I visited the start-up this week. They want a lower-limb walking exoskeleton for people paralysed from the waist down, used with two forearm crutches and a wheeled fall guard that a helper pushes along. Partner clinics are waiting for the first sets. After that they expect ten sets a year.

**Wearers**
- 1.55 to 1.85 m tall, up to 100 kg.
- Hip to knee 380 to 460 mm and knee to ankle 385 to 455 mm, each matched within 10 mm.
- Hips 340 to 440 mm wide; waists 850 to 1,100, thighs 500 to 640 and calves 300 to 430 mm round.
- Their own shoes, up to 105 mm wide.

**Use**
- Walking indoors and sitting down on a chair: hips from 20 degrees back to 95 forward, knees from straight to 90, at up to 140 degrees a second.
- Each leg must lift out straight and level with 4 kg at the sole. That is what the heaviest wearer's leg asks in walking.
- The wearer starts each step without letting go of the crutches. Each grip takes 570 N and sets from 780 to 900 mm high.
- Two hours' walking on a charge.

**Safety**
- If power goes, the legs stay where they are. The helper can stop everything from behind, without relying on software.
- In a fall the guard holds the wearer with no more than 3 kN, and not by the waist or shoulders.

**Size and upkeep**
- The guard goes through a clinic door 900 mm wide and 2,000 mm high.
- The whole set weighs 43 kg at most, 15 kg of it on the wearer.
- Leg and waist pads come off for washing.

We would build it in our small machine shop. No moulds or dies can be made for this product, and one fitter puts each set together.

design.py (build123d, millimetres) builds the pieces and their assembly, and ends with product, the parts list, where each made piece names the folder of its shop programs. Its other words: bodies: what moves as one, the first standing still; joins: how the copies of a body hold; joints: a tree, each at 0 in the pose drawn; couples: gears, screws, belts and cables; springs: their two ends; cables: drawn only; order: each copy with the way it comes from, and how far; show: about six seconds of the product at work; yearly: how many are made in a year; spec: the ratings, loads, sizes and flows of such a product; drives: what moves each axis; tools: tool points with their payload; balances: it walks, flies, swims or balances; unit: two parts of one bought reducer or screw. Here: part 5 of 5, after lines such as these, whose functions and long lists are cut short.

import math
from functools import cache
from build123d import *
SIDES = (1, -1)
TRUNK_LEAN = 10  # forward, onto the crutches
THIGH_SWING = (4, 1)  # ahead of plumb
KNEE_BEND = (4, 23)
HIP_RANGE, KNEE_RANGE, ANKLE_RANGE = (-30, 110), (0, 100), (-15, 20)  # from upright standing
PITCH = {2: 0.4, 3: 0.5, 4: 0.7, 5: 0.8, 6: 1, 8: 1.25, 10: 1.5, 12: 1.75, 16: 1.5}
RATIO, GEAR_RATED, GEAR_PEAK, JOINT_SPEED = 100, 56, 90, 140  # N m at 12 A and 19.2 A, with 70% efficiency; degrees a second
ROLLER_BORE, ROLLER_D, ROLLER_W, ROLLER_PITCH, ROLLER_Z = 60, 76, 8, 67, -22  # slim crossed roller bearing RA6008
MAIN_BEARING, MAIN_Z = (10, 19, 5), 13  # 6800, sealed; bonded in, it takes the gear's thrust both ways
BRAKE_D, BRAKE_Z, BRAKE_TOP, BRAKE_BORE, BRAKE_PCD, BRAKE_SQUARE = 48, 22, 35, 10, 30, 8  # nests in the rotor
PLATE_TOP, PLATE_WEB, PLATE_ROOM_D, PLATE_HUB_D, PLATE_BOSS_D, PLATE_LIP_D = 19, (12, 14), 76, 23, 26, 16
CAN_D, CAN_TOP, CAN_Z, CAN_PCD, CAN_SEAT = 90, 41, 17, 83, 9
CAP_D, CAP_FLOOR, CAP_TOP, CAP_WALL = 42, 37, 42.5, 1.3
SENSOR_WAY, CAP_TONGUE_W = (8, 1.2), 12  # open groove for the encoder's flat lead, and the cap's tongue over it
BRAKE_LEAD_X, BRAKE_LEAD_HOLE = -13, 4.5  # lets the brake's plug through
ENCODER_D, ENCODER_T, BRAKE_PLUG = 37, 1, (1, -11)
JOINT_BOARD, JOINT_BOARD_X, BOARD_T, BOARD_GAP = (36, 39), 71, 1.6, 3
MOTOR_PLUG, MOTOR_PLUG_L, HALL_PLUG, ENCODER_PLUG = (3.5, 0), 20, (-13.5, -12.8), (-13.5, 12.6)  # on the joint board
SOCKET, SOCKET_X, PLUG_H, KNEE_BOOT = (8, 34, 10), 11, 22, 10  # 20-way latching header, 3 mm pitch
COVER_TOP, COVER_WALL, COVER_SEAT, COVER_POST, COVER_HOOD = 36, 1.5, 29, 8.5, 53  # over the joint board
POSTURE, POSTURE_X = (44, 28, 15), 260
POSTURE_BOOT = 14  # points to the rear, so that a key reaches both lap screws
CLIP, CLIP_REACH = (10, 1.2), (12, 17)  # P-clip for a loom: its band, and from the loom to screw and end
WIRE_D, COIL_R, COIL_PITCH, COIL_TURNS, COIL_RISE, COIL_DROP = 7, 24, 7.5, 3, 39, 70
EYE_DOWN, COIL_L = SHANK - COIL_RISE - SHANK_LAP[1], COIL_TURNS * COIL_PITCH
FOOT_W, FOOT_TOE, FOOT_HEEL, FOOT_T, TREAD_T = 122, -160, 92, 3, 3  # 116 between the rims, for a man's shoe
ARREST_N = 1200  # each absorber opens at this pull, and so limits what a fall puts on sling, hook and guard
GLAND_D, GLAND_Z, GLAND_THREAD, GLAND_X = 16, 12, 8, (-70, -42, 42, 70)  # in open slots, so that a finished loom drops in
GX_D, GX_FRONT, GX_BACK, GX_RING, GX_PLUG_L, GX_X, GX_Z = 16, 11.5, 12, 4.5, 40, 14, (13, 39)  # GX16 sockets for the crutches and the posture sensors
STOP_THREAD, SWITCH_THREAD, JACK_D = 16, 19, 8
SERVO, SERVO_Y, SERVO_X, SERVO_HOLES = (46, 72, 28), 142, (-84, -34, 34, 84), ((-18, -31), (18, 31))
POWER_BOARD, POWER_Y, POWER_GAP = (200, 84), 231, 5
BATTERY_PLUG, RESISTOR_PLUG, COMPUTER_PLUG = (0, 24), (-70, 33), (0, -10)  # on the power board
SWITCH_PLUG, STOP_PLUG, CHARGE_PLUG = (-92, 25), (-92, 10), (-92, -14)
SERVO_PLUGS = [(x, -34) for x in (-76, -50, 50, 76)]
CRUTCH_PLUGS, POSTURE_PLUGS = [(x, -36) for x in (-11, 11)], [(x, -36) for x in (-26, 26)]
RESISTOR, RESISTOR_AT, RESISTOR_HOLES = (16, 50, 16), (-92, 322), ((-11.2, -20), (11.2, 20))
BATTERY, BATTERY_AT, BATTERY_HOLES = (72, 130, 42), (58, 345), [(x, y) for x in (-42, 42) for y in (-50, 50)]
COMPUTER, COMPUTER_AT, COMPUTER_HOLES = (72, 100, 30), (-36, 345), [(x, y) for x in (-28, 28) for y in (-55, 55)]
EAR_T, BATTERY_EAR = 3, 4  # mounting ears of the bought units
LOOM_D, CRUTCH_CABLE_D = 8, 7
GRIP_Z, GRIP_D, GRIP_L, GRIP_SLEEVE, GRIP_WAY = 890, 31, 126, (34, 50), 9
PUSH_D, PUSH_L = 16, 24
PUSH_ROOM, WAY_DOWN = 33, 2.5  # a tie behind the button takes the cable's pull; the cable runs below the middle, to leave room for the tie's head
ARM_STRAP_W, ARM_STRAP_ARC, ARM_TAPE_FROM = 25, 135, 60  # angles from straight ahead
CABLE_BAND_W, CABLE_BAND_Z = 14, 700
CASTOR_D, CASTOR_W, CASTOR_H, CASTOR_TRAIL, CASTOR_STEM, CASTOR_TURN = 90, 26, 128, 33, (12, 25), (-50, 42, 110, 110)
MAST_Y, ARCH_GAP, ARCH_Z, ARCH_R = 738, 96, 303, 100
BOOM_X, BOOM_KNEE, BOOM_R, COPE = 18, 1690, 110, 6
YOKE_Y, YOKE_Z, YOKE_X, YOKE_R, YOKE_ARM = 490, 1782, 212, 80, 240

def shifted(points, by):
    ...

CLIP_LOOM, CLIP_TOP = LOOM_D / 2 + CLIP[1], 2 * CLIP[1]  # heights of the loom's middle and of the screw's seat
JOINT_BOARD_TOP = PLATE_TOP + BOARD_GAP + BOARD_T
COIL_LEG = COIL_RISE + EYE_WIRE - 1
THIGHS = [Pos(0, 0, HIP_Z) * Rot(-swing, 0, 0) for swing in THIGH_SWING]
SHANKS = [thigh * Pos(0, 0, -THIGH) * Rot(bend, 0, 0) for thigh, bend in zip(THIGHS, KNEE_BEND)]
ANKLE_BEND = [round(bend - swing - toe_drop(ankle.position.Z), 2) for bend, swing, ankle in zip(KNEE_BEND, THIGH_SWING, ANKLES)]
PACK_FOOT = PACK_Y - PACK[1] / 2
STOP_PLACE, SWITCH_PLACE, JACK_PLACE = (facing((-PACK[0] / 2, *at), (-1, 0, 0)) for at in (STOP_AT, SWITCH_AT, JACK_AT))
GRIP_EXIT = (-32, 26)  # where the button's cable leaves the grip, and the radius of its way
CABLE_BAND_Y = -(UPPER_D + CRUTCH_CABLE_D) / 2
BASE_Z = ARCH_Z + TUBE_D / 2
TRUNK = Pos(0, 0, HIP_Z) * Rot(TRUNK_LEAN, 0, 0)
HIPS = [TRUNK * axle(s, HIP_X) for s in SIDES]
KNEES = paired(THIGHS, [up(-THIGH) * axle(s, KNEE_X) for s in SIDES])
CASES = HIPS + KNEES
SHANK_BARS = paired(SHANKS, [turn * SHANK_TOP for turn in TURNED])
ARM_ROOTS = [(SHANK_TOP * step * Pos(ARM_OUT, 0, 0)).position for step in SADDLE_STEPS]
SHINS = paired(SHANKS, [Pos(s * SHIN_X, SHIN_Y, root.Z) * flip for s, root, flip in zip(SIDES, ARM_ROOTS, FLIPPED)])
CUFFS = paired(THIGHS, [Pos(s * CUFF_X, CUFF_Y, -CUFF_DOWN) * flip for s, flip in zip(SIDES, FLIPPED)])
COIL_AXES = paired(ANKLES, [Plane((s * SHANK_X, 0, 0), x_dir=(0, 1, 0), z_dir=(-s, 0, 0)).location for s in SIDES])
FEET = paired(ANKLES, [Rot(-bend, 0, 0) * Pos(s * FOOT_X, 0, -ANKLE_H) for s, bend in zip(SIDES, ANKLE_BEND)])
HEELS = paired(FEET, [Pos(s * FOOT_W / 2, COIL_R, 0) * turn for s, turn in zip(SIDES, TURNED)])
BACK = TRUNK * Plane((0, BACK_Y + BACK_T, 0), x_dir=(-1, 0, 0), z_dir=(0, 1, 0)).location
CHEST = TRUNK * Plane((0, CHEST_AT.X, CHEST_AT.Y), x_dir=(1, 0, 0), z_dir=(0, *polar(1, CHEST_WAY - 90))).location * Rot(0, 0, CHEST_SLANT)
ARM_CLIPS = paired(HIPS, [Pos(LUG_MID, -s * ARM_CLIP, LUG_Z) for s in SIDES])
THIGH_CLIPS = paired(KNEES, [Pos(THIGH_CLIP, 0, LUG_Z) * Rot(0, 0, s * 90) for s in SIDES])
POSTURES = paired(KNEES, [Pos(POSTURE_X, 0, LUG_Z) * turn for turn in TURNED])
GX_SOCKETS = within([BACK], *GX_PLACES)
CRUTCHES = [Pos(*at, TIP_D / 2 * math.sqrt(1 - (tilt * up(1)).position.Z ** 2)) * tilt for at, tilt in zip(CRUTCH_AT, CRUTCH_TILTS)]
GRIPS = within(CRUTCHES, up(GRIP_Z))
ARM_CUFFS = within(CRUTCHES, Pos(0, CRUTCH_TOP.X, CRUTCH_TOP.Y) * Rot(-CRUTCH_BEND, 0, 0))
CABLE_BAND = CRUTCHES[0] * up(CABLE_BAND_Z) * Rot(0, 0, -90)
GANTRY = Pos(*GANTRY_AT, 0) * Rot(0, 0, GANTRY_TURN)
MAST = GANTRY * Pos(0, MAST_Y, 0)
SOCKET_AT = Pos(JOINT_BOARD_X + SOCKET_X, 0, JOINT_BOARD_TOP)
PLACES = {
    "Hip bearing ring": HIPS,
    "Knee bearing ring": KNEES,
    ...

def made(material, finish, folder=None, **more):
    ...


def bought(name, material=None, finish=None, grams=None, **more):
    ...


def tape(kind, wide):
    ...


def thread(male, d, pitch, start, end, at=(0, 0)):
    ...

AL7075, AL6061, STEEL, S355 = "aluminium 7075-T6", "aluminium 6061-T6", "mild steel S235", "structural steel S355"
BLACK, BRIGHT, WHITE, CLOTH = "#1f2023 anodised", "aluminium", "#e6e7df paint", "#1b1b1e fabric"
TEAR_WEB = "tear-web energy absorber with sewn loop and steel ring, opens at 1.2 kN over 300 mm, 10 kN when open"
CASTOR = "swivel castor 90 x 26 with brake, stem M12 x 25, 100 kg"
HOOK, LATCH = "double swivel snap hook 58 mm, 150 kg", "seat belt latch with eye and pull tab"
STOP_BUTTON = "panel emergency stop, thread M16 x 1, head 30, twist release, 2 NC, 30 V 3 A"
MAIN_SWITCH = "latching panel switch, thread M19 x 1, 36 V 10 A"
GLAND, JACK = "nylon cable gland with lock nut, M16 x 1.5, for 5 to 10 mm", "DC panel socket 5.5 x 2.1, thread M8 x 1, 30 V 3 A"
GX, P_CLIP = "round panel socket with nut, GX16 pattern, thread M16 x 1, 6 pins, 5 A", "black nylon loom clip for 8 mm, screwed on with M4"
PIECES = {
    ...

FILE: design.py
    "Belt pad": made("foam", "#111113 foam"),
    "Belt loop": bought("welded strap loop for 50 mm webbing, wire 4", "stainless steel 304", "stainless steel"),
    "Strap washer": bought("large or penny washer ISO7093 M4, 12 x 1, zinc steel", "mild steel", "zinc steel"),
    "Belt screw": bought("ISO7380 M4x12"),
    "Left shoulder strap": made("fabric", CLOTH),
    "Right shoulder strap": made("fabric", CLOTH),
    "Left shoulder pad": made("foam", "#111113 foam"),
    "Right shoulder pad": made("foam", "#111113 foam"),
    "Shoulder webbing": made("fabric", "#2c2d30 fabric"),
    "Strap keeper": made("aluminium 5052-H32", BLACK),
    "Keeper screw": bought("ISO7380 M4x8"),
    "Side webbing": made("fabric", CLOTH),
    "Webbing screw": bought("ISO7380 M4x12"),
    "Ladder lock": bought("heavy ladder lock for 25 mm webbing, 1 kN", "acetal (POM)", "black plastic"),
    "Chest strap": made("fabric", CLOTH),
    "Chest tail": made("fabric", CLOTH),
    "Chest slide": bought("three-bar slide for 20 mm webbing", "acetal (POM)", "black plastic"),
    "Chest buckle": bought("side-release buckle for 20 mm webbing", "acetal (POM)", "black plastic", 4),
    "Leg strap": made("fabric", CLOTH),
    "Leg buckle": bought("two-plate pass-through harness buckle for 40 mm webbing, adjustable, 15 kN", "steel C45", "blackened steel"),
    "Absorber strap": bought(TEAR_WEB, "fabric", CLOTH, 4),
    "Absorber pack": bought(TEAR_WEB, "fabric", CLOTH, 56),
    "Sling": made("fabric", CLOTH),
    "Sling slide": bought("three-bar harness slide for 25 mm webbing, 10 kN", AL7075, BLACK),
    "Latch tongue": bought("seat belt tongue for 25 mm webbing", "steel C45", "chrome"),
    "Pack base": made("PA12", "white plastic"),
    "Pack lid": made("PA12", "white plastic"),
    "Pack insert": bought("INSERT M4x8"),
    "Pack screw": bought("ISO7380 M4x10"),
    "Lid screw": bought("ISO4762 M4x12"),
    "Cable gland": bought(GLAND, "PA6", "black plastic", 6, threads=[thread(True, GLAND_D, PITCH[16], 0, -GLAND_THREAD)]),
    "Cable gland nut": bought(GLAND, "PA6", "black plastic", 1, threads=[thread(False, GLAND_D, PITCH[16], 0, 5)]),
    "Cable socket": bought(GX, "zinc alloy, nickel plated", "nickel", 11.5, threads=[thread(True, GX_D, 1, 0, GX_FRONT)]),
    "Cable socket nut": bought(GX, "brass", "nickel", 1.4, threads=[thread(False, GX_D, 1, 0, 2)]),
    "Cable plug": bought("round cable plug with screwed ring, GX16 pattern, 6 contacts, 5 A, clamp for 4 to 7 mm", "zinc alloy, nickel plated", "nickel", 23.4, threads=[thread(False, GX_D, 1, GX_RING, GX_FRONT)]),
    "Stop button": bought(STOP_BUTTON, "PA6", "red plastic", 16, threads=[thread(True, STOP_THREAD, 1, 0, -10)]),
    "Stop button nut": bought(STOP_BUTTON, "PA6", "grey plastic", 2, threads=[thread(False, STOP_THREAD, 1, 0, 4)]),
    "Main switch": bought(MAIN_SWITCH, "stainless steel 304", "stainless steel", 22, threads=[thread(True, SWITCH_THREAD, 1, 0, -14)]),
    "Main switch nut": bought(MAIN_SWITCH, "brass", "nickel", 3, threads=[thread(False, SWITCH_THREAD, 1, 0, 3)]),
    "Charge socket": bought(JACK, "brass", "nickel", 4, threads=[thread(True, JACK_D, 1, 0, -8)]),
    "Charge socket nut": bought(JACK, "brass", "nickel", 1, threads=[thread(False, JACK_D, 1, 0, 2)]),
    "Servo drive": bought("brushless servo drive, CANopen, 12 to 48 V, 15 A, 30 A peak, with two safe-torque-off inputs, an RS-422 input for an SSI absolute encoder (clock and data), and a brake output on its own supply pin", "aluminium", "#30343a paint", 100),
    "Computer": bought("fanless Pico-ITX computer with two CAN ports and digital inputs and outputs, 12 V 12 W", "aluminium", "dark grey paint", 340),
    "Braking resistor": bought("aluminium-housed resistor 4.7 ohm, 50 W, 250 W for 5 s", "aluminium", "#b08d3c anodised", 30),
    "Unit screw": bought("ISO7380 M3x6"),
    "Battery": bought("lithium-ion battery pack 7S2P 25.2 V 6.4 Ah, 40 A, 60 A for 10 s, with protection circuit and thermistor", "ABS", "#24508c plastic", 780),
    "Battery screw": bought("ISO7380 M4x8"),
    "Power board": made("FR4", "green"),
    "Power board spacer": bought("round spacer M3 x 5, bore 3.2, outside 6, nylon", "PA6", "black plastic"),
    "Power board screw": bought("ISO7380 M3x10"),
    "Crutch tube": made(AL6061, "polished aluminium"),
    "Crutch leg": made(AL6061, "polished aluminium"),
    "Snap button": bought("V-spring snap button 6 mm for 19 mm tube", "spring steel", "zinc steel", flexible=True),
    "Crutch collar": made("PA12", "#8f9ba6 plastic"),
    "Crutch tip": bought("rubber crutch ferrule 19 mm", "rubber", "#a9aca4 rubber"),
    "Crutch grip": made("PA12", "#63645f plastic"),
    "Step button": bought("stainless push button 16 mm, momentary, 36 V 2 A", "stainless steel 304", "stainless steel", 14),
    "Forearm cuff": made("PA12", "#9ba5a9 plastic"),
    "Forearm strap": made("fabric", CLOTH),
    "Forearm hook tape": tape("self-adhesive hook", ARM_STRAP_W),
    "Cable band": tape("double-sided hook and loop", CABLE_BAND_W),
    "Cable tie": bought("cable tie 2.5 x 100, nylon, 80 N", "pa66", "natural white nylon", 0.3, flexible=True),
    "Cross bush": made("stainless steel 304", "stainless steel"),
    "Crutch bolt": bought("ISO7380 M4x35"),
    "Crutch nut": bought("ISO10511 M4"),
    "Castor head": bought(CASTOR, "zinc steel", "zinc steel", 80, threads=[thread(True, CASTOR_STEM[0], PITCH[12], 0, CASTOR_STEM[1])]),
    "Castor fork": bought(CASTOR, STEEL, "black paint", 185),
    "Castor wheel": bought(CASTOR, "PA6", "#26272a plastic", 150),
    "Castor axle": bought(CASTOR, STEEL, "zinc steel", 27),
    "Castor rivet": bought(CASTOR, STEEL, "zinc steel", 4),
    "Castor socket": made(STEEL, WHITE),
    "Rail": made(S355, WHITE),
    "Arch": made(S355, WHITE),
    "Base plate": made(STEEL, WHITE),
    "Column foot": made(STEEL, WHITE),
    "Column": made(STEEL, WHITE),
    "Column band": made("fabric", CLOTH),
    "Post guide": made("PA12", "#e6e7df plastic"),
    "Post": made("stainless steel 304", "polished stainless steel"),
    "Post bush": made("stainless steel 304", "stainless steel"),
    "Post bolt": bought("ISO4017 M10x80"),
    "Post nut": bought("ISO4032 M10"),
    "Post flange": made("stainless steel 304", "stainless steel"),
    "Boom flange": made(S355, WHITE),
    "Mast bolt": bought("ISO4017 M8x16"),
    "Flange bolt": bought("ISO4017 M8x20"),
    "Boom": made(S355, WHITE),
    "Yoke": made(S355, WHITE),
    "Yoke sleeve": bought("foam grip tube 32 x 41", "foam", "#1d1d1f foam"),
    "Yoke plug": made(STEEL, "blackened steel"),
    "Eye bolt": bought("stainless eye bolt M8 x 20, eye 14, 140 kg", "stainless steel 304", "stainless steel", threads=[thread(True, 8, PITCH[8], 0, 20)]),
    "Swivel hook": bought(HOOK, "stainless steel 304", "stainless steel"),
    "Hook gate": bought(HOOK, "stainless steel 304", "stainless steel"),
    "Latch anchor": bought(LATCH, "steel C45", "chrome"),
    "Latch": bought(LATCH, "ABS", "black plastic", 110),
    "Latch button": bought(LATCH, "ABS", "red plastic", 4),
    "Latch tail": bought(LATCH, "fabric", CLOTH),
}
for piece_name, entry in PIECES.items():
    if "folder" in entry:
        entry["folder"] = entry["folder"] or piece_name.lower().replace(" ", "_")


def names(piece, k=0, of=1):
    """The copies of a piece that belong to the k-th of so many drives or sides."""
    each = len(PLACES[piece]) // of
    return [f"{piece}-{n + 1}" for n in range(k * each, (k + 1) * each)]


def members(pieces, k=0, of=1):
    return [name for piece in pieces for name in names(piece, k, of)]


def spot(place, *at):
    return [round(v, 3) for v in (place * Pos(*at)).position]


def heading(place, *way):
    return [round(v, 6) for v in ((place * Pos(*way)).position - place.position).normalized()]


def place_of(name):
    piece, _, number = name.rpartition("-")
    return PLACES[piece][int(number) - 1]


HAND = ("left", "right")
DRIVES = [f"{hand} {joint}" for joint in ("hip", "knee") for hand in HAND]
CASE_BODIES = ["pelvis", "pelvis", "left thigh", "right thigh"]
OUTPUT_BODIES = [f"{hand} {link}" for link in ("thigh", "shank") for hand in HAND]
BEARING_RINGS = names("Hip bearing ring") + names("Knee bearing ring")
PLUGS = names("Hip loom plug") + names("Knee loom plug")
HEADS = ["Left thigh head-1", "Right thigh head-1", "Left shank head-1", "Right shank head-1"]
COILS = ["Left ankle coil-1", "Right ankle coil-1"]
SHOULDERS, SHOULDER_PADS = (["Left shoulder " + layer, "Right shoulder " + layer] for layer in ("strap-1", "pad-1"))
ON_CASE = [
    "Gear housing", "Motor plate", "Motor can", "Encoder cap", "Encoder board", "Joint board", "Circular spline", "Output bearing outer ring", "Main bearing outer ring", "Motor stator",
    "Motor windings", "Motor Hall board", "Brake body", "Gear seal", "Stop pin", "Tie screw", "Ring screw", "Spline screw", "Can screw", "Brake screw", "Encoder cap screw",
    "Joint board spacer", "Joint cover", "Joint board screw", "Loom socket", "Lug screw", "Lug dowel",
]
ON_OUTPUT = ["Output hub", "Cup clamp", "Encoder rod", "Encoder rod nut", "Magnet holder", "Encoder magnet", "Flexspline", "Output bearing inner ring", "Tail bearing outer ring", "Cup screw", "Link screw", "Link dowel"]
ON_ROTOR = ["Rotor shaft", "Shaft shim", "Wave generator", "Main bearing inner ring", "Tail bearing inner ring", "Motor rotor", "Brake disc", "Rod bush", "Shaft key", "Shaft nut"]
ON_THIGH = ["Thigh bar", "Lap screw", "Posture sensor", "Posture sensor screw", "Thigh clip", "Thigh clip screw", "Cuff carrier", "Cuff screw", "Cuff rivet", "Thigh strap", "Thigh flap", "Thigh hook tape", "Thigh pad"]
ON_SHANK = [
    "Shank bar", "Shank screw", "Shank rod", "Shank length screw", "Coil socket", "Coil socket pin", "Upper coil pin", "Upper coil screw", "Shin saddle", "Saddle screw", "Saddle set screw", "Shin arm",
    "Shin boss", "Shin backing plate", "Shin boss screw", "Shin boss set screw", "Shin shell", "Shin pad", "Calf strap", "Calf flap", "Calf hook tape",
]
ON_FOOT = ["Foot plate", "Tread", "Heel bracket", "Heel screw", "Lower coil pin", "Lower coil screw", "Toe strap", "Toe flap", "Toe hook tape", "Instep strap", "Instep flap", "Instep hook tape", "Heel strap"]
ON_CRUTCH = ["Crutch tube", "Crutch leg", "Snap button", "Crutch collar", "Crutch tip", "Crutch grip", "Step button", "Forearm cuff", "Forearm strap", "Forearm hook tape", "Cable tie", "Cross bush", "Crutch bolt", "Crutch nut"]
CASTOR_PARTS = ["Castor head", "Castor fork", "Castor wheel", "Castor axle", "Castor rivet"]
ON_GUARD = [
    *CASTOR_PARTS, "Castor socket", "Rail", "Arch", "Base plate", "Column foot", "Column", "Column band", "Post guide", "Post", "Post bush", "Post bolt", "Post nut",
    "Post flange", "Boom flange", "Mast bolt", "Flange bolt", "Boom", "Yoke", "Yoke sleeve", "Yoke plug", "Eye bolt", "Swivel hook", "Hook gate", "Latch anchor", "Latch", "Latch button", "Latch tail",
]

BODIES = {"pelvis": ["Crossbar-1"], "fall guard": members(ON_GUARD)}
for k, hand in enumerate(HAND):
    BODIES[f"{hand} thigh"] = members(ON_THIGH, k, 2)
    BODIES[f"{hand} shank"] = members(ON_SHANK, k, 2) + [COILS[k]]
    BODIES[f"{hand} foot"] = members(ON_FOOT, k, 2)
    BODIES[f"{hand} crutch"] = members(ON_CRUTCH, k, 2)
BODIES["left crutch"] += names("Cable band")
for k, drive in enumerate(DRIVES):
    BODIES[CASE_BODIES[k]] += members(ON_CASE, k, 4) + [BEARING_RINGS[k], PLUGS[k]]
    BODIES[OUTPUT_BODIES[k]] += members(ON_OUTPUT, k, 4) + [HEADS[k]]
    BODIES[f"{drive} rotor"] = members(ON_ROTOR, k, 4)

FLEXION = [TRUNK_LEAN + swing for swing in THIGH_SWING] + list(KNEE_BEND)
FLEX_AXES = [[-1, 0, 0]] * 2 + [[1, 0, 0]] * 2
JOINTS = []
for k, (drive, limits) in enumerate(zip(DRIVES, [HIP_RANGE] * 2 + [KNEE_RANGE] * 2)):
    JOINTS.append({"name": drive, "type": "hinge", "on": CASE_BODIES[k], "moves": OUTPUT_BODIES[k], "at": spot(CASES[k], 0, 0, ROLLER_Z + ROLLER_W / 2), "axis": FLEX_AXES[k], "range": [v - FLEXION[k] for v in limits]})
    JOINTS.append({"name": f"{drive} rotor", "type": "hinge", "on": CASE_BODIES[k], "moves": f"{drive} rotor", "at": spot(CASES[k], 0, 0, MAIN_Z), "axis": FLEX_AXES[k]})
for k, hand in enumerate(HAND):
    # The ankle has no pin and no stop: the coil bends every way. The wearer stands on the soles, so that the coil bears only the robot's own weight and the knee's reaction:
    # 1050 MPa at most, of the 1190 that its wire bears in bending. In a fall the leg straps carry him, not the soles.
    JOINTS.append({"name": f"{hand} ankle", "type": "hinge", "on": f"{hand} shank", "moves": f"{hand} foot", "at": spot(place_of(COILS[k]), 0, 0, 0), "axis": [-1, 0, 0], "range": [v - ANKLE_BEND[k] for v in ANKLE_RANGE], "flexes": COILS[k], "after": {f"{hand} hip": 50, f"{hand} knee": 45}})
    # The wearer carries each crutch freely; only its cable ties it to the robot
    JOINTS.append({"name": f"{hand} crutch", "type": "slide", "on": "pelvis", "moves": f"{hand} crutch", "at": spot(CRUTCHES[k], 0, 0, 0), "axis": [0, -1, 0.15], "range": [0, 300], "loose": True, "holds_by": "hand"})
# The fall guard stands apart, and a helper wheels it any way; its castors swivel and roll, and its hooks swing
JOINTS.append({"name": "fall guard", "type": "slide", "on": "pelvis", "moves": "fall guard", "at": spot(MAST, 0, 0, BASE_Z), "axis": heading(GANTRY, 0, 1, 0), "range": [0, 1200], "loose": True, "holds_by": "hand"})


def joined(first, second, how):
    """Each copy of the first piece is joined to the copy of the second that it belongs to."""
    many, few = (names(p) if isinstance(p, str) else p for p in (first, second))
    return [[name, few[k * len(few) // len(many)], how] for k, name in enumerate(many)]


FLAPS, FOOT_STRAPS = ("Toe", "Instep", "Calf", "Thigh"), ("Toe strap", "Toe flap", "Instep strap", "Instep flap", "Heel strap")
# Screws in drives and links are of class 12.9 (button and countersunk heads 10.9). Every screw in a tapped hole is fitted with thread lock; it is listed only where nothing else locks
JOINS = [
    *joined("Motor stator", "Motor can", "glue"), *joined("Motor rotor", "Rotor shaft", "glue"),
    *joined("Shaft nut", "Rotor shaft", "glue"), *joined("Encoder rod nut", "Encoder rod", "glue"), *joined("Upper coil screw", "Coil socket", "glue"), *joined("Lower coil screw", "Heel bracket", "glue"),  # thread lock
    *joined("Magnet holder", "Encoder rod", "glue"), *joined("Encoder magnet", "Magnet holder", "glue"),
    *joined("Stop pin", BEARING_RINGS, "press"), *joined("Link dowel", "Output hub", "press"), *joined("Lug dowel", "Motor plate", "press"),
    *joined("Main bearing outer ring", "Motor plate", "glue"), *joined("Tail bearing inner ring", "Rotor shaft", "press"), *joined("Rod bush", "Rotor shaft", "press"),
    *joined("Loom socket", "Joint board", "solder"), *joined(PLUGS, "Loom socket", "snap"),
    *joined("Coil socket pin", "Coil socket", "press"), *joined("Upper coil pin", "Coil socket", "press"), *joined("Lower coil pin", "Heel bracket", "press"), *joined("Tread", "Foot plate", "glue"),
    *[join for strap in FOOT_STRAPS for join in joined(strap, "Foot plate", "tie")], *joined("Calf strap", "Shin shell", "sew"), *joined("Calf flap", "Shin shell", "sew"),  # each is wound round its slot's edge and sewn to itself
    *[join for flap in FLAPS for join in joined(f"{flap} hook tape", f"{flap} flap", "sew")], *joined("Belt hook tape", "Belt tongue", "sew"), *joined("Belt end hook tape", "Belt end", "sew"),
    *joined("Cuff rivet", "Cuff carrier", "stake"),
    *joined("Shin pad", "Shin shell", "glue"), *joined("Thigh strap", "Thigh pad", "glue"),  # self-adhesive hook and loop holds the pads, so that they come off for washing
    *joined("Back pad", "Back plate", "glue"), *joined("Pack insert", "Pack base", "press"),
    *joined(["Belt tongue-1", "Belt end-1"], "Belt pad", "glue"),  # hook and loop too
    *joined(["Belt tongue-1", "Belt end-1"], "Belt loop", "tie"),  # each half passes round a bar of the loop and closes on itself
    *joined(SHOULDER_PADS, SHOULDERS, "glue"), *joined("Ladder lock", SHOULDERS, "sew"), *joined("Shoulder webbing", SHOULDERS, "sew"), *joined("Chest slide", "Shoulder webbing", "sew"),
    *joined("Chest strap", "Chest buckle", "sew"), *joined("Chest tail", ["Chest strap-1"], "sew"), *joined("Sling", "Latch tongue", "tie"),
    *joined("Leg strap", "Back plate", "tie"), *joined("Absorber strap", "Back plate", "tie"), *joined("Sling", "Absorber pack", "tie"),
    *joined("Chest strap", "Chest slide", "tie"), *joined("Sling", "Sling slide", "tie"), *joined("Leg strap", "Leg buckle", "tie"),  # here and in the ladder locks the webbing winds round the bars and holds by friction; it is drawn straight through
    *joined("Crutch tip", "Crutch leg", "press"), *joined("Crutch collar", "Crutch tube", "glue"), *joined("Step button", "Crutch grip", "glue"),
    *joined("Forearm strap", "Forearm cuff", "glue"), *joined("Forearm hook tape", "Forearm cuff", "glue"), *joined("Cable band", ["Crutch tube-1"], "tie"),
    # the fall guard is MIG welded
    *joined("Castor socket", ["Rail-1", "Rail-2"] * 2, "weld"), *joined(["Arch-1", "Arch-2"] * 2, "Rail", "weld"), *joined("Arch", "Base plate", "weld"),
    *joined("Column", "Column foot", "weld"), *joined("Post", "Post flange", "weld"), *joined("Boom", "Boom flange", "weld"), *joined("Boom", "Yoke", "weld"),
    *joined("Column band", "Column", "glue"),  # wrapped round and closed on itself
    *joined("Post guide", "Column", "glue"), *joined("Swivel hook", "Eye bolt", "linked"), *joined("Latch anchor", "Swivel hook", "linked"),
]


# ---- Order of assembly
def put(what, frame=None, way=(0, 0, 1), travel=60):
    return {"put": what, "from": heading(frame, *way), "travel": travel} if frame else {"put": what}


def driven(what, travel=40):
    """Screws, pins and rivets go in along their own axes; those that point the same way share a step."""
    ways = {}
    for name in what:
        ways.setdefault(tuple(heading(place_of(name), 0, 0, 1)), []).append(name)
    return [{"put": group, "from": list(way), "travel": travel} for way, group in ways.items()]


def group(name, *steps):
    return {"group": name, "steps": list(steps)}


def threaded(what):
    return {"put": what, "in_place": "threaded"}


def hooked(what, frame, lift, way):
    return {"put": what, "path": [[0, 0, lift], [40 * v for v in heading(frame, 0, way, 0)]]}


IN, OUT = (0, 0, -1), (0, 0, 1)

def drive_steps(k):
    """Builds one joint drive with its link head, from the output outward."""
    case, tag = CASES[k], DRIVES[k]

    def a(*pieces):
        return members(pieces, k, 4)
    return [
        group(f"{tag} magnet", put(a("Encoder rod")), put(a("Magnet holder"), case), put(a("Encoder magnet"), case)),
        group(f"{tag} shaft", put(a("Rotor shaft")), put(a("Rod bush"), case), put(a("Motor rotor"), case)),
        group(
            f"{tag} can", put(a("Motor can")), put(a("Motor stator", "Motor windings", "Motor Hall board"), case, IN), put(a("Brake body", "Brake disc"), case, IN),
            put(a("Encoder board"), case), *driven(a("Brake screw")),
        ),
        group(
            f"{tag} motor", put(a("Motor plate")), put(a("Lug dowel"), case, IN), put(a("Main bearing outer ring", "Main bearing inner ring"), case, IN), put([f"@{tag} shaft"], case), put(a("Shaft shim"), case, IN),
            {"put": a("Shaft key"), "path": [[3 * v for v in heading(case, 0, 1, 0)], [40 * v for v in heading(case, *IN)]]},
            put(a("Wave generator"), case, IN), *driven(a("Shaft nut")), put(a("Tail bearing outer ring", "Tail bearing inner ring"), case, IN),
            put([f"@{tag} magnet"], case, travel=80), put([f"@{tag} can"], case), *driven(a("Can screw")), put(a("Encoder cap"), case), *driven(a("Encoder cap screw")),
        ),
        group(f"{tag} board", put(a("Joint board")), put(a("Loom socket"), case)),
        group(
            f"{tag} drive", put([BEARING_RINGS[k]]), put(a("Output bearing outer ring", "Output bearing inner ring"), case), put(a("Output hub"), case), put(a("Link dowel"), case, IN),
            put(a("Gear housing"), case), *driven(a("Ring screw")), put(a("Flexspline"), case), put(a("Cup clamp"), case), *driven(a("Cup screw")),
            put(a("Circular spline"), case), *driven(a("Spline screw")), put(a("Gear seal"), case), put([f"@{tag} motor"], case, travel=80),
            put(a("Stop pin"), case, IN), *driven(a("Tie screw")), *driven(a("Encoder rod nut")),
            put(a("Joint board spacer"), case), put([f"@{tag} board"], case), put(a("Joint cover"), case), *driven(a("Joint board screw")), put([HEADS[k]], case, IN), *driven(a("Link screw")),
        ),
    ]


def leg_steps(k):
    hand, knee, bar, foot, cuff, shin = HAND[k], KNEES[k], SHANK_BARS[k], FEET[k], CUFFS[k], SHINS[k]

    def a(*pieces):
        return members(pieces, k, 2)
    return [
        *drive_steps(k), *drive_steps(k + 2),
        group(
            f"{hand} foot", put(a("Foot plate")), put(a("Tread"), foot, IN), put(a("Heel bracket"), HEELS[k], (1, 0, 0)), *driven(a("Heel screw")),
            *[threaded(a(piece)) for piece in (*FOOT_STRAPS, "Toe hook tape", "Instep hook tape")],
        ),
        group(f"{hand} shank rod", put(a("Shank rod")), put(a("Coil socket"), bar, IN), *driven(a("Coil socket pin"))),
        group(
            f"{hand} shin shell", put(a("Shin shell")), put(a("Shin backing plate"), shin, (0, 1, 0)), put(a("Shin boss"), shin, (0, -1, 0)), *driven(a("Shin boss screw")),
            *[threaded(a(piece)) for piece in ("Calf strap", "Calf flap", "Calf hook tape")], threaded(a("Shin pad")),
        ),
        group(f"{hand} cuff", put(a("Cuff carrier")), *[put([strap], cuff, travel=150) for strap in a("Thigh strap")[::-1] + a("Thigh flap")[::-1]], threaded(a("Thigh hook tape")), *driven(a("Cuff rivet"), 12)),
        group(
            f"{hand} leg", put([f"@{hand} knee drive"]), put(a("Thigh bar"), knee, IN), *driven(names("Lug screw", k + 2, 4)),
            put(a("Shank bar"), knee), *driven(a("Shank screw")), put([f"@{hand} hip drive"], knee, IN, 120), *driven(a("Lap screw")),
            put(a("Posture sensor"), knee), *driven(a("Posture sensor screw")), put(a("Thigh clip"), knee), *driven(a("Thigh clip screw")),
            put([f"@{hand} cuff"], knee, IN), *driven(a("Cuff screw")), put(a("Thigh pad"), THIGHS[k], travel=220),
            put([f"@{hand} shank rod"], bar, IN, 120), *driven(a("Shank length screw")),
            put([COILS[k]], SHANKS[k], IN), *driven(a("Upper coil pin", "Upper coil screw")), put([f"@{hand} foot"], foot, IN, 80), *driven(a("Lower coil pin", "Lower coil screw")),
            put(a("Shin saddle"), bar, (1, 0, 0)), *driven(a("Saddle screw")), put(a("Shin arm"), SHANKS[k], (0, -1, 0)), *driven(a("Saddle set screw")),
            put([f"@{hand} shin shell"], knee, IN, 100), *driven(a("Shin boss set screw")),
        ),
    ]


def crutch_steps(k):
    hand, crutch = HAND[k], CRUTCHES[k]

    def a(*pieces):
        return members(pieces, k, 2)
    return [
        group(f"{hand} crutch leg", put(a("Crutch leg")), put(a("Crutch tip"), crutch, IN), put(a("Snap button"), crutch, travel=100)),
        group(
            f"{hand} crutch", put(a("Crutch tube")), put(a("Crutch grip"), crutch, IN, 560), put(a("Cable tie"), GRIPS[k], (0, -1, 0)), *driven(a("Step button")),
            put(a("Forearm cuff"), ARM_CUFFS[k]), put(a("Forearm hook tape"), ARM_CUFFS[k], (1, 0, 0)), put(a("Forearm strap"), ARM_CUFFS[k]),
            *driven(a("Cross bush")), *driven(a("Crutch bolt")), *driven(a("Crutch nut")), put(a("Crutch collar"), crutch, IN), put([f"@{hand} crutch leg"], crutch, IN, 220),
        ),
        put([f"@{hand} crutch"], crutch, (0, -1, 0), 200),
    ]


# The motor's and the encoder's leads go in with their units, and are plugged before the joint cover goes on. The looms come finished, with their glands on them.
ORDER = [
    put(names("Crossbar")), put(names("Side arm"), BACK, IN), *driven(names("Side arm screw")),
    group(
        "pack base", put(names("Pack base")), *driven(names("Pack insert")),
        *[step for piece in ("Cable gland", "Stop button", "Main switch", "Charge socket") for step in driven(names(piece)) + driven(names(f"{piece} nut"))],
        put(names("Cable socket"), GX_SOCKETS[0], IN), *driven(names("Cable socket nut")),
    ),
    group(
        "backpack", put(names("Back plate")), put(names("Upright"), BACK), *driven(names("Upright screw")),
        put(members(["Servo drive", "Computer", "Battery", "Braking resistor", "Power board spacer"]), BACK), put(names("Power board"), BACK),
        *driven(members(["Unit screw", "Battery screw", "Power board screw"])), put(["@pack base"], BACK, travel=80), *driven(names("Pack screw")),
    ),
    put(["@backpack"], BACK), *driven(members(["Back screw", "Upright bolt"]), 70),
    *[step for k in (0, 1) for step in (*leg_steps(k), put([f"@{HAND[k]} leg"], HIPS[k], travel=30), *driven(names("Lug screw", k, 4)))],
    *[put([plug], case) for plug, case in zip(PLUGS, CASES)], *driven(names("Arm clip")), *driven(names("Arm clip screw")),
    put(names("Pack lid"), BACK), *driven(names("Lid screw")), *driven(names("Cable plug")),
    put(members(["Absorber pack", "Sling slide", "Latch tongue", "Leg buckle"]), BACK), threaded(names("Absorber strap")), threaded(names("Sling")), threaded(names("Leg strap")),
    *[group(f"{hand} shoulder", put([strap]), threaded([pad]), threaded([web])) for hand, strap, pad, web in zip(HAND, SHOULDERS, SHOULDER_PADS, names("Shoulder webbing"))],
    *[put([f"@{hand} shoulder"], BACK, IN) for hand in HAND], put(names("Strap keeper"), BACK, IN), *driven(names("Keeper screw")), put(names("Back pad"), BACK, IN),
    put(names("Ladder lock"), BACK, IN), threaded(names("Side webbing")),
    put(members(["Chest buckle", "Chest slide"]), CHEST), threaded(names("Chest strap")), put(names("Chest tail"), CHEST),
    put(names("Belt loop"), BACK, IN), threaded(["Belt tongue-1", "Belt end-1"]), threaded(members(["Belt hook tape", "Belt end hook tape"])),
    *driven(names("Strap washer")), *driven(members(["Belt screw", "Webbing screw"])), put(names("Belt pad"), BACK, IN, 40),
    *crutch_steps(0), *crutch_steps(1), {"put": names("Cable band"), "in_place": "wound"},
    group("guard base", put(names("Rail")), put(names("Castor socket"), GANTRY), put(names("Arch"), GANTRY), put(names("Base plate"), GANTRY)),
    group("guard column", put(names("Column foot")), put(names("Column"), GANTRY)),
    group("guard post", put(names("Post flange")), put(names("Post"), GANTRY, IN)),
    group("guard boom", put(names("Boom flange")), put(names("Boom"), GANTRY), put(names("Yoke"), GANTRY, (0, YOKE_Y - MAST_Y, YOKE_Z - BOOM_KNEE))),
    group(
        "fall guard", put(["@guard base"]), *[put(members(CASTOR_PARTS, k, 4), GANTRY, IN) for k in range(4)],
        put(["@guard column"], GANTRY), *driven(names("Mast bolt")), put(names("Column band"), GANTRY, travel=200), put(names("Post guide"), GANTRY), put(["@guard post"], GANTRY, travel=520),
        *driven(names("Post bush"), 100), *driven(names("Post bolt"), 100), *driven(names("Post nut")),
        put(["@guard boom"], GANTRY), *driven(names("Flange bolt")), {"put": names("Yoke sleeve"), "along": "Yoke-1"}, *driven(names("Yoke plug"), 50), put(names("Eye bolt"), GANTRY, IN),
        hooked(names("Swivel hook"), GANTRY, 3.4, -1), *[hooked(members(["Latch anchor", "Latch", "Latch button", "Latch tail"], k, 2), GANTRY, 4.3, 1) for k in (0, 1)],
        put(names("Hook gate"), GANTRY, (0, 1, 0)),
    ),
    put(["@fall guard"], GANTRY, (0, 1, 0), 1200),
]


# ---- Cables
def via(body, place, at, way):
    return [body, spot(place, *at), heading(place, *way)]


def cable(d, *points, finish="black rubber"):
    return {"d": d, "finish": finish, "through": list(points)}


def drive_cables(k):
    """Three phases and the Hall lead leave under the can, the encoder's flat lead over it; each ends in a plug on the joint board, under its cover."""
    board, lead, slot, groove = JOINT_BOARD_TOP, CAP_FLOOR + ENCODER_T + 1.6, (PLATE_WEB[1] + CAN_Z) / 2, CAN_TOP - SENSOR_WAY[1] / 2
    motor, hall, encoder = shifted([MOTOR_PLUG, HALL_PLUG, ENCODER_PLUG], (JOINT_BOARD_X, 0))
    ahead, rim = (1, 0, 0), CAN_D / 2

    def run(d, colour, *points):
        return cable(d, *[via(CASE_BODIES[k], CASES[k], *point) for point in points], finish=f"{colour} plastic")

    def under_can(y):
        return ((32, y, slot), ahead), ((rim - 2, y, slot), ahead), ((rim + 4, y, slot + 5.5), OUT)
    return [
        *[run(1.9, colour, *under_can(0.6 + 2.1 * n), ((motor[0] - MOTOR_PLUG_L, motor[1] + 3.5 * n, board + 2.7), ahead)) for n, colour in zip((-1, 0, 1), ("red", "black", "yellow"))],
        run(1.5, "grey", *under_can(-3.5), ((rim + 7, -9, board + 9), (1, -0.8, 0.3)), ((*hall, board + 5), IN)),
        run(1, "black", ((ENCODER_D / 2 - 2, 0, lead), ahead), ((CAP_D / 2, 0, groove), ahead), ((rim, 0, groove), ahead), ((rim + 4, 0, COVER_TOP), IN), ((rim + 8, 7, board + 9), (1, 1, 0)), ((*encoder, board + 5), IN)),
        run(1, "red", ((BRAKE_LEAD_X, 0, BRAKE_TOP - 2), OUT), ((BRAKE_LEAD_X, 0, CAP_FLOOR + 0.5), OUT), ((BRAKE_LEAD_X + 3, -3, lead), (1, -1, 0)), ((BRAKE_PLUG[0] - 4.5, BRAKE_PLUG[1], lead), (1, -0.5, 0))),
    ]


def in_pack(at, way):
    return via("pelvis", BACK, at, way)


def on_power_board(at, high=9):
    return in_pack((at[0], POWER_Y + at[1], POWER_GAP + BOARD_T + high), IN)


def from_pack(n):
    """A loom's way from its servo drive down through its gland."""
    down = (0, -1, 0)
    return in_pack((SERVO_X[n] + 5, SERVO_Y - SERVO[1] / 2 + 2, 11), down), in_pack((GLAND_X[n], PACK_FOOT + GLAND_THREAD + 2, GLAND_Z), down), in_pack((GLAND_X[n], PACK_FOOT - 24, GLAND_Z), down)


def through_clip(body, clip, way):
    return [via(body, clip, (-CLIP_REACH[0], y * way * CLIP[0] / 2, CLIP_LOOM), (0, way, 0)) for y in (-1, 1)]


def side_cables(k):
    """The looms hang behind the hips, with slack for sitting at the widest and longest setting; a clip takes their pull ahead of each plug."""
    s, thigh, crutch, plug = SIDES[k], f"{HAND[k]} thigh", f"{HAND[k]} crutch", SOCKET_AT.position
    hip, knee = (0, 1) if s > 0 else (3, 2)
    button, posture = GX_SOCKETS[k], GX_SOCKETS[k + 2]

    def past_hip(out):
        return [
            via("pelvis", TRUNK, (s * 125, 205 + out, -125), (s, -0.2, 0)), via("pelvis", TRUNK, (s * (225 + out), 140 + out, -25), (s * 0.4, -0.6, 1)),
            via("pelvis", TRUNK, (s * (252 + out), 62, -5), (s * 0.1, -1, -0.6)), via(thigh, THIGHS[k], (s * (222 + out), 32, -110), (-s * 0.4, -0.2, -1)),
        ]
    if s > 0:
        sag = [via("pelvis", Location(), *point) for point in (((205, 95, 700), (0.2, -0.5, -1)), ((250, -60, 535), (0.25, -1, 0)))]
        sag += [via(crutch, CABLE_BAND, (0, CABLE_BAND_Y, z * CABLE_BAND_W), OUT) for z in (-1, 1)]
    else:
        sag = [via("pelvis", Location(), *point) for point in (((-245, 95, 710), (-0.3, -0.25, -1)), ((-312, 42, 598), (-1, -0.4, 0)), ((-412, 8, 700), (-0.35, 0, 1)))]
    return [
        cable(
            LOOM_D, *from_pack(hip), via("pelvis", TRUNK, (s * 140, 186, -42), (s, -0.1, 0)), via("pelvis", TRUNK, (s * 212, 145, 28), (s * 0.3, -0.8, 1)), *through_clip("pelvis", ARM_CLIPS[k], s),
            via("pelvis", HIPS[k], (plug.X, -s * SOCKET[1] / 2, plug.Z + PLUG_H - LOOM_D / 2 - 0.5), (0, s, 0)),
        ),
        cable(
            LOOM_D, *from_pack(knee), *past_hip(0), *through_clip(thigh, THIGH_CLIPS[k], s),
            via(thigh, THIGHS[k], (s * 258, 6, -278), (0, -0.1, -1)), via(thigh, KNEES[k], (plug.X, 0, plug.Z + PLUG_H + KNEE_BOOT), IN),
        ),
        cable(
            CRUTCH_CABLE_D, via("pelvis", button, (0, 0, GX_PLUG_L), OUT), via("pelvis", TRUNK, (s * 110, 165, -85), (s, -0.3, -0.6)), *sag,
            via(crutch, GRIPS[k], (0, GRIP_EXIT[0], -GRIP_EXIT[1] - WAY_DOWN), OUT), via(crutch, GRIPS[k], (0, GRIP_EXIT[0] - GRIP_EXIT[1], -WAY_DOWN), (0, -1, 0)),
            via(crutch, GRIPS[k], (0, PUSH_L - GRIP_L, -WAY_DOWN), (0, -1, 0)),
        ),
        cable(
            4, via("pelvis", posture, (0, 0, GX_PLUG_L), OUT), *past_hip(8)[:-1], via(thigh, THIGHS[k], (s * 236, 62, -125), (-s * 0.3, 0.4, -1)),
            via(thigh, THIGHS[k], (s * 206, 82, -152), (-s, 0, 0.4)), via(thigh, POSTURES[k], (0, -POSTURE[1] / 2 - POSTURE_BOOT, POSTURE[2] / 2), (0, 1, 0)),
        ),
        cable(3, via("pelvis", button, (0, 0, -GX_BACK), IN), in_pack((-s * 5, SERVO_Y - 30, 20), (0, 1, 0.2)), in_pack((-s * 5, SERVO_Y + 35, 28), (0, 1, 0)), on_power_board(CRUTCH_PLUGS[k])),
        cable(3, via("pelvis", posture, (0, 0, -GX_BACK), IN), in_pack((-s * 20, SERVO_Y + 30, GX_Z[1]), (0, 1, 0)), on_power_board(POSTURE_PLUGS[k])),
    ]


def servo_lead(d, start, plug, finish):
    """Arches from the top of a drive's socket to its plug on the power board."""
    root, end = (start, SERVO_Y + SERVO[1] / 2 - 6), (plug[0], POWER_Y + plug[1])
    crown = in_pack(((root[0] + end[0]) / 2, (root[1] + end[1]) / 2, 42), (end[0] - root[0], end[1] - root[1], 0))
    return cable(d, in_pack((*root, EAR_T + 16), OUT), crown, on_power_board(plug), finish=finish)


PACK_CABLES = [
    # four cores of 0.75 mm2 for each drive's rail, and six of 0.25 for its logic, stop lines and bus
    *[servo_lead(5.5, x - 5 + math.copysign(10, x - at[0]), (at[0] - 1.5, at[1]), "red plastic") for x, at in zip(SERVO_X, SERVO_PLUGS)],
    *[servo_lead(4, x - 5, (at[0] - math.copysign(4.5, x - at[0]) - 1.5, at[1]), "black rubber") for x, at in zip(SERVO_X, SERVO_PLUGS)],
    cable(8, in_pack((BATTERY_AT[0], BATTERY_AT[1] - BATTERY[1] / 2, 36), (0, -1, 0.4)), in_pack((BATTERY_AT[0] / 2, 254, 58), (-1, 0, 0.1)), on_power_board(BATTERY_PLUG, 12), finish="red plastic"),
    cable(5, in_pack((COMPUTER_AT[0], COMPUTER_AT[1] - COMPUTER[1] / 2, 16), (0, -1, 0.4)), in_pack((COMPUTER_AT[0], 262, 40), (0, -1, 0.2)), in_pack((-12, 228, 38), (1, -0.6, -0.4)), on_power_board(COMPUTER_PLUG)),
    cable(3, in_pack((RESISTOR_AT[0], RESISTOR_AT[1] - RESISTOR[1] / 2 - 10, RESISTOR[2] / 2), (0, -1, 0.3)), in_pack((-80, 274, 27), (1, -1, 0.3)), on_power_board(RESISTOR_PLUG), finish="white plastic"),
    cable(3, in_pack((RESISTOR_AT[0], RESISTOR_AT[1] + RESISTOR[1] / 2 + 10, RESISTOR[2] / 2), (0, 1, 0.3)), in_pack((-79, 350, 21), (0, -1, 0)), in_pack((-76, 285, 30), (0.2, -1, 0.2)), on_power_board((RESISTOR_PLUG[0] + 4, RESISTOR_PLUG[1])), finish="white plastic"),
    cable(4, via("pelvis", BACK * STOP_PLACE, (0, 0, -32), IN), in_pack((-80, 312, 42), (0, -1, 0.2)), in_pack((-88, 258, 44), (-0.2, -1, 0)), on_power_board(STOP_PLUG)),
    *[cable(2.2, via("pelvis", BACK * SWITCH_PLACE, (0, 2 * s, -30), IN), in_pack((-85 + 2 * s, 268, 35), (0, -1, 0)), on_power_board((SWITCH_PLUG[0], SWITCH_PLUG[1] + 2 * s)), finish="red plastic") for s in SIDES],
    cable(3, via("pelvis", BACK * JACK_PLACE, (0, 0, -13), IN), on_power_board(CHARGE_PLUG)),
]


def stride(left, right, crutches, seconds):
    """One phase of the gait: hip, knee and ankle of each leg from upright standing, and how far each crutch is set ahead."""
    move = {}
    for k, (hand, (hip, knee, ankle)) in enumerate(zip(HAND, (left, right))):
        move |= {f"{hand} hip": hip - THIGH_SWING[k], f"{hand} knee": knee - KNEE_BEND[k], f"{hand} ankle": ankle - ANKLE_BEND[k], f"{hand} crutch": crutches[k]}
    return {"move": move, "seconds": seconds}


STANCE, PUSH_OFF, SWING, HEEL_STRIKE, HIGH_STEP = (0, 0, 0), (-14, 10, 14), (32, 62, 4), (24, 5, -6), (66, 90, 4)

product = {
    "name": "Lower-limb walking exoskeleton",
    "yearly": 10,
    "pieces": PIECES,
    "bodies": BODIES,
    "joins": JOINS,
    "joints": JOINTS,
    "couples": [{"follows": f"{drive} rotor", "drive": drive, "ratio": -RATIO, "between": [f"Wave generator-{k + 1}", f"Flexspline-{k + 1}"], "unit": True} for k, drive in enumerate(DRIVES)],
    "springs": [
        {"copy": coil, "from": [f"{hand} shank", spot(axis, COIL_R, -s * COIL_LEG, 0)], "to": [f"{hand} foot", spot(axis * Rot(0, 0, s * bend), COIL_R, s * COIL_DROP, COIL_L)]}
        for coil, hand, axis, s, bend in zip(COILS, HAND, COIL_AXES, SIDES, ANKLE_BEND)
    ],
    "drives": [{"joint": drive, "by": [f"Motor stator-{k + 1}", f"Motor rotor-{k + 1}"], "rated": GEAR_RATED, "peak": GEAR_PEAK, "speed": JOINT_SPEED, "brake": True} for k, drive in enumerate(DRIVES)],
    # The load is the wearer's leg, borne by cuffs and sole: 4 kg at the sole of a level leg asks as much of the hip as the leg of a 100 kg wearer does anywhere in the gait
    "tools": [{"on": f"Foot plate-{k + 1}", "at": spot(FEET[k], 0, 0, TREAD_T + FOOT_T), "payload_kg": 4} for k in (0, 1)],
    "balances": True,  # the wearer keeps the balance, on his crutches
    # Battery 25.2 V, 40 A and 60 A for 10 s -> XT60 plug -> power board. The charger socket (29.4 V, 2 A) has its own fuse and diode.
    # Logic rail 25 V, 3 A: its own 5 A fuse -> main switch -> the servo drives' logic, and the 12 V, 2 A converter for the computer and the posture sensors.
    # Two motor rails 25 V, one for each leg, 20 A and 30 A peak: each has its own 30 A fuse and relay. The computer closes the relays once the rails are precharged, and reads both rails, so that it sees a welded contact.
    # The stop button has two contacts. The first feeds the relays' coils and each drive's first safe-torque-off input; the second feeds the brakes' supply and the second input. So it cuts the motors and closes the brakes without software.
    # Above 31 V a chopper puts the braking resistor across the motor rails, which the closed relays join, when a full battery takes no more charge.
    # Each servo drive (15 A; its peak is set to 19.2 A for 2 s, and its draw from the rail to 14 A) has its own 15 A fuse on the power board, behind which two pins (17 A) and two cores of 0.75 mm2 a pole carry its rail;
    # logic, stop lines and CAN bus come in a second lead from the same plug. It reaches its joint board by one shielded loom:
    # three phases on two pins each (17 A; the peak's 19.2 A lasts only 2 s), Hall sensors, the encoder's SSI clock and data as RS-422 pairs, and the brake (24 V, 0.5 A to open, from the drive's brake output; closed, it holds 100 N m at the joint, without counting the gear's friction).
    # The posture sensors (12 V, on the second CAN bus) and the crutches' step buttons each have a cable with a screwed plug under the backpack, and reach the computer through the power board.
    "cables": [*[c for k in range(4) for c in drive_cables(k)], *side_cables(0), *side_cables(1), *PACK_CABLES],
    "order": ORDER,
    "show": [
        stride(STANCE, SWING, (180, 0), 0.8),
        stride(PUSH_OFF, HEEL_STRIKE, (180, 0), 0.7),
        stride(SWING, STANCE, (0, 180), 0.9),
        stride(HEEL_STRIKE, PUSH_OFF, (0, 180), 0.7),
        stride(STANCE, HIGH_STEP, (180, 0), 1.1),
        stride(PUSH_OFF, HEEL_STRIKE, (180, 0), 0.8),
        stride(HIGH_STEP, STANCE, (0, 180), 1.1),
        stride(STANCE, STANCE, (0, 0), 0.8),
    ],
    "spec": {
        "grams": 43000, "volts": 25.2, "watts": 80, "run_hours": 2,
        "loads": [
            # Half of a 100 kg wearer and the robot, on each crutch grip; the absorbers' pull on each hook and latch.
            *[{"on": copy, "newtons": 570, "way": [0, 0, -1]} for copy in names("Crutch grip")],
            *[{"on": copy, "newtons": ARREST_N, "way": [0, 0, -1]} for copy in members(["Eye bolt", "Latch anchor"])],
            # The drives' peak torque, as the wearer's leg returns it through thigh cuff and shin shell.
            *[{"on": copy, "newtons": 470, "way": heading(cuff, 0, 1, 0)} for copy, cuff in zip(names("Cuff carrier"), CUFFS)],
            *[{"on": copy, "newtons": round(-1000 * GEAR_PEAK / root.Z), "way": heading(shin, 0, -1, 0)} for copy, shin, root in zip(names("Shin shell"), SHINS, ARM_ROOTS)],
        ],
    },
}
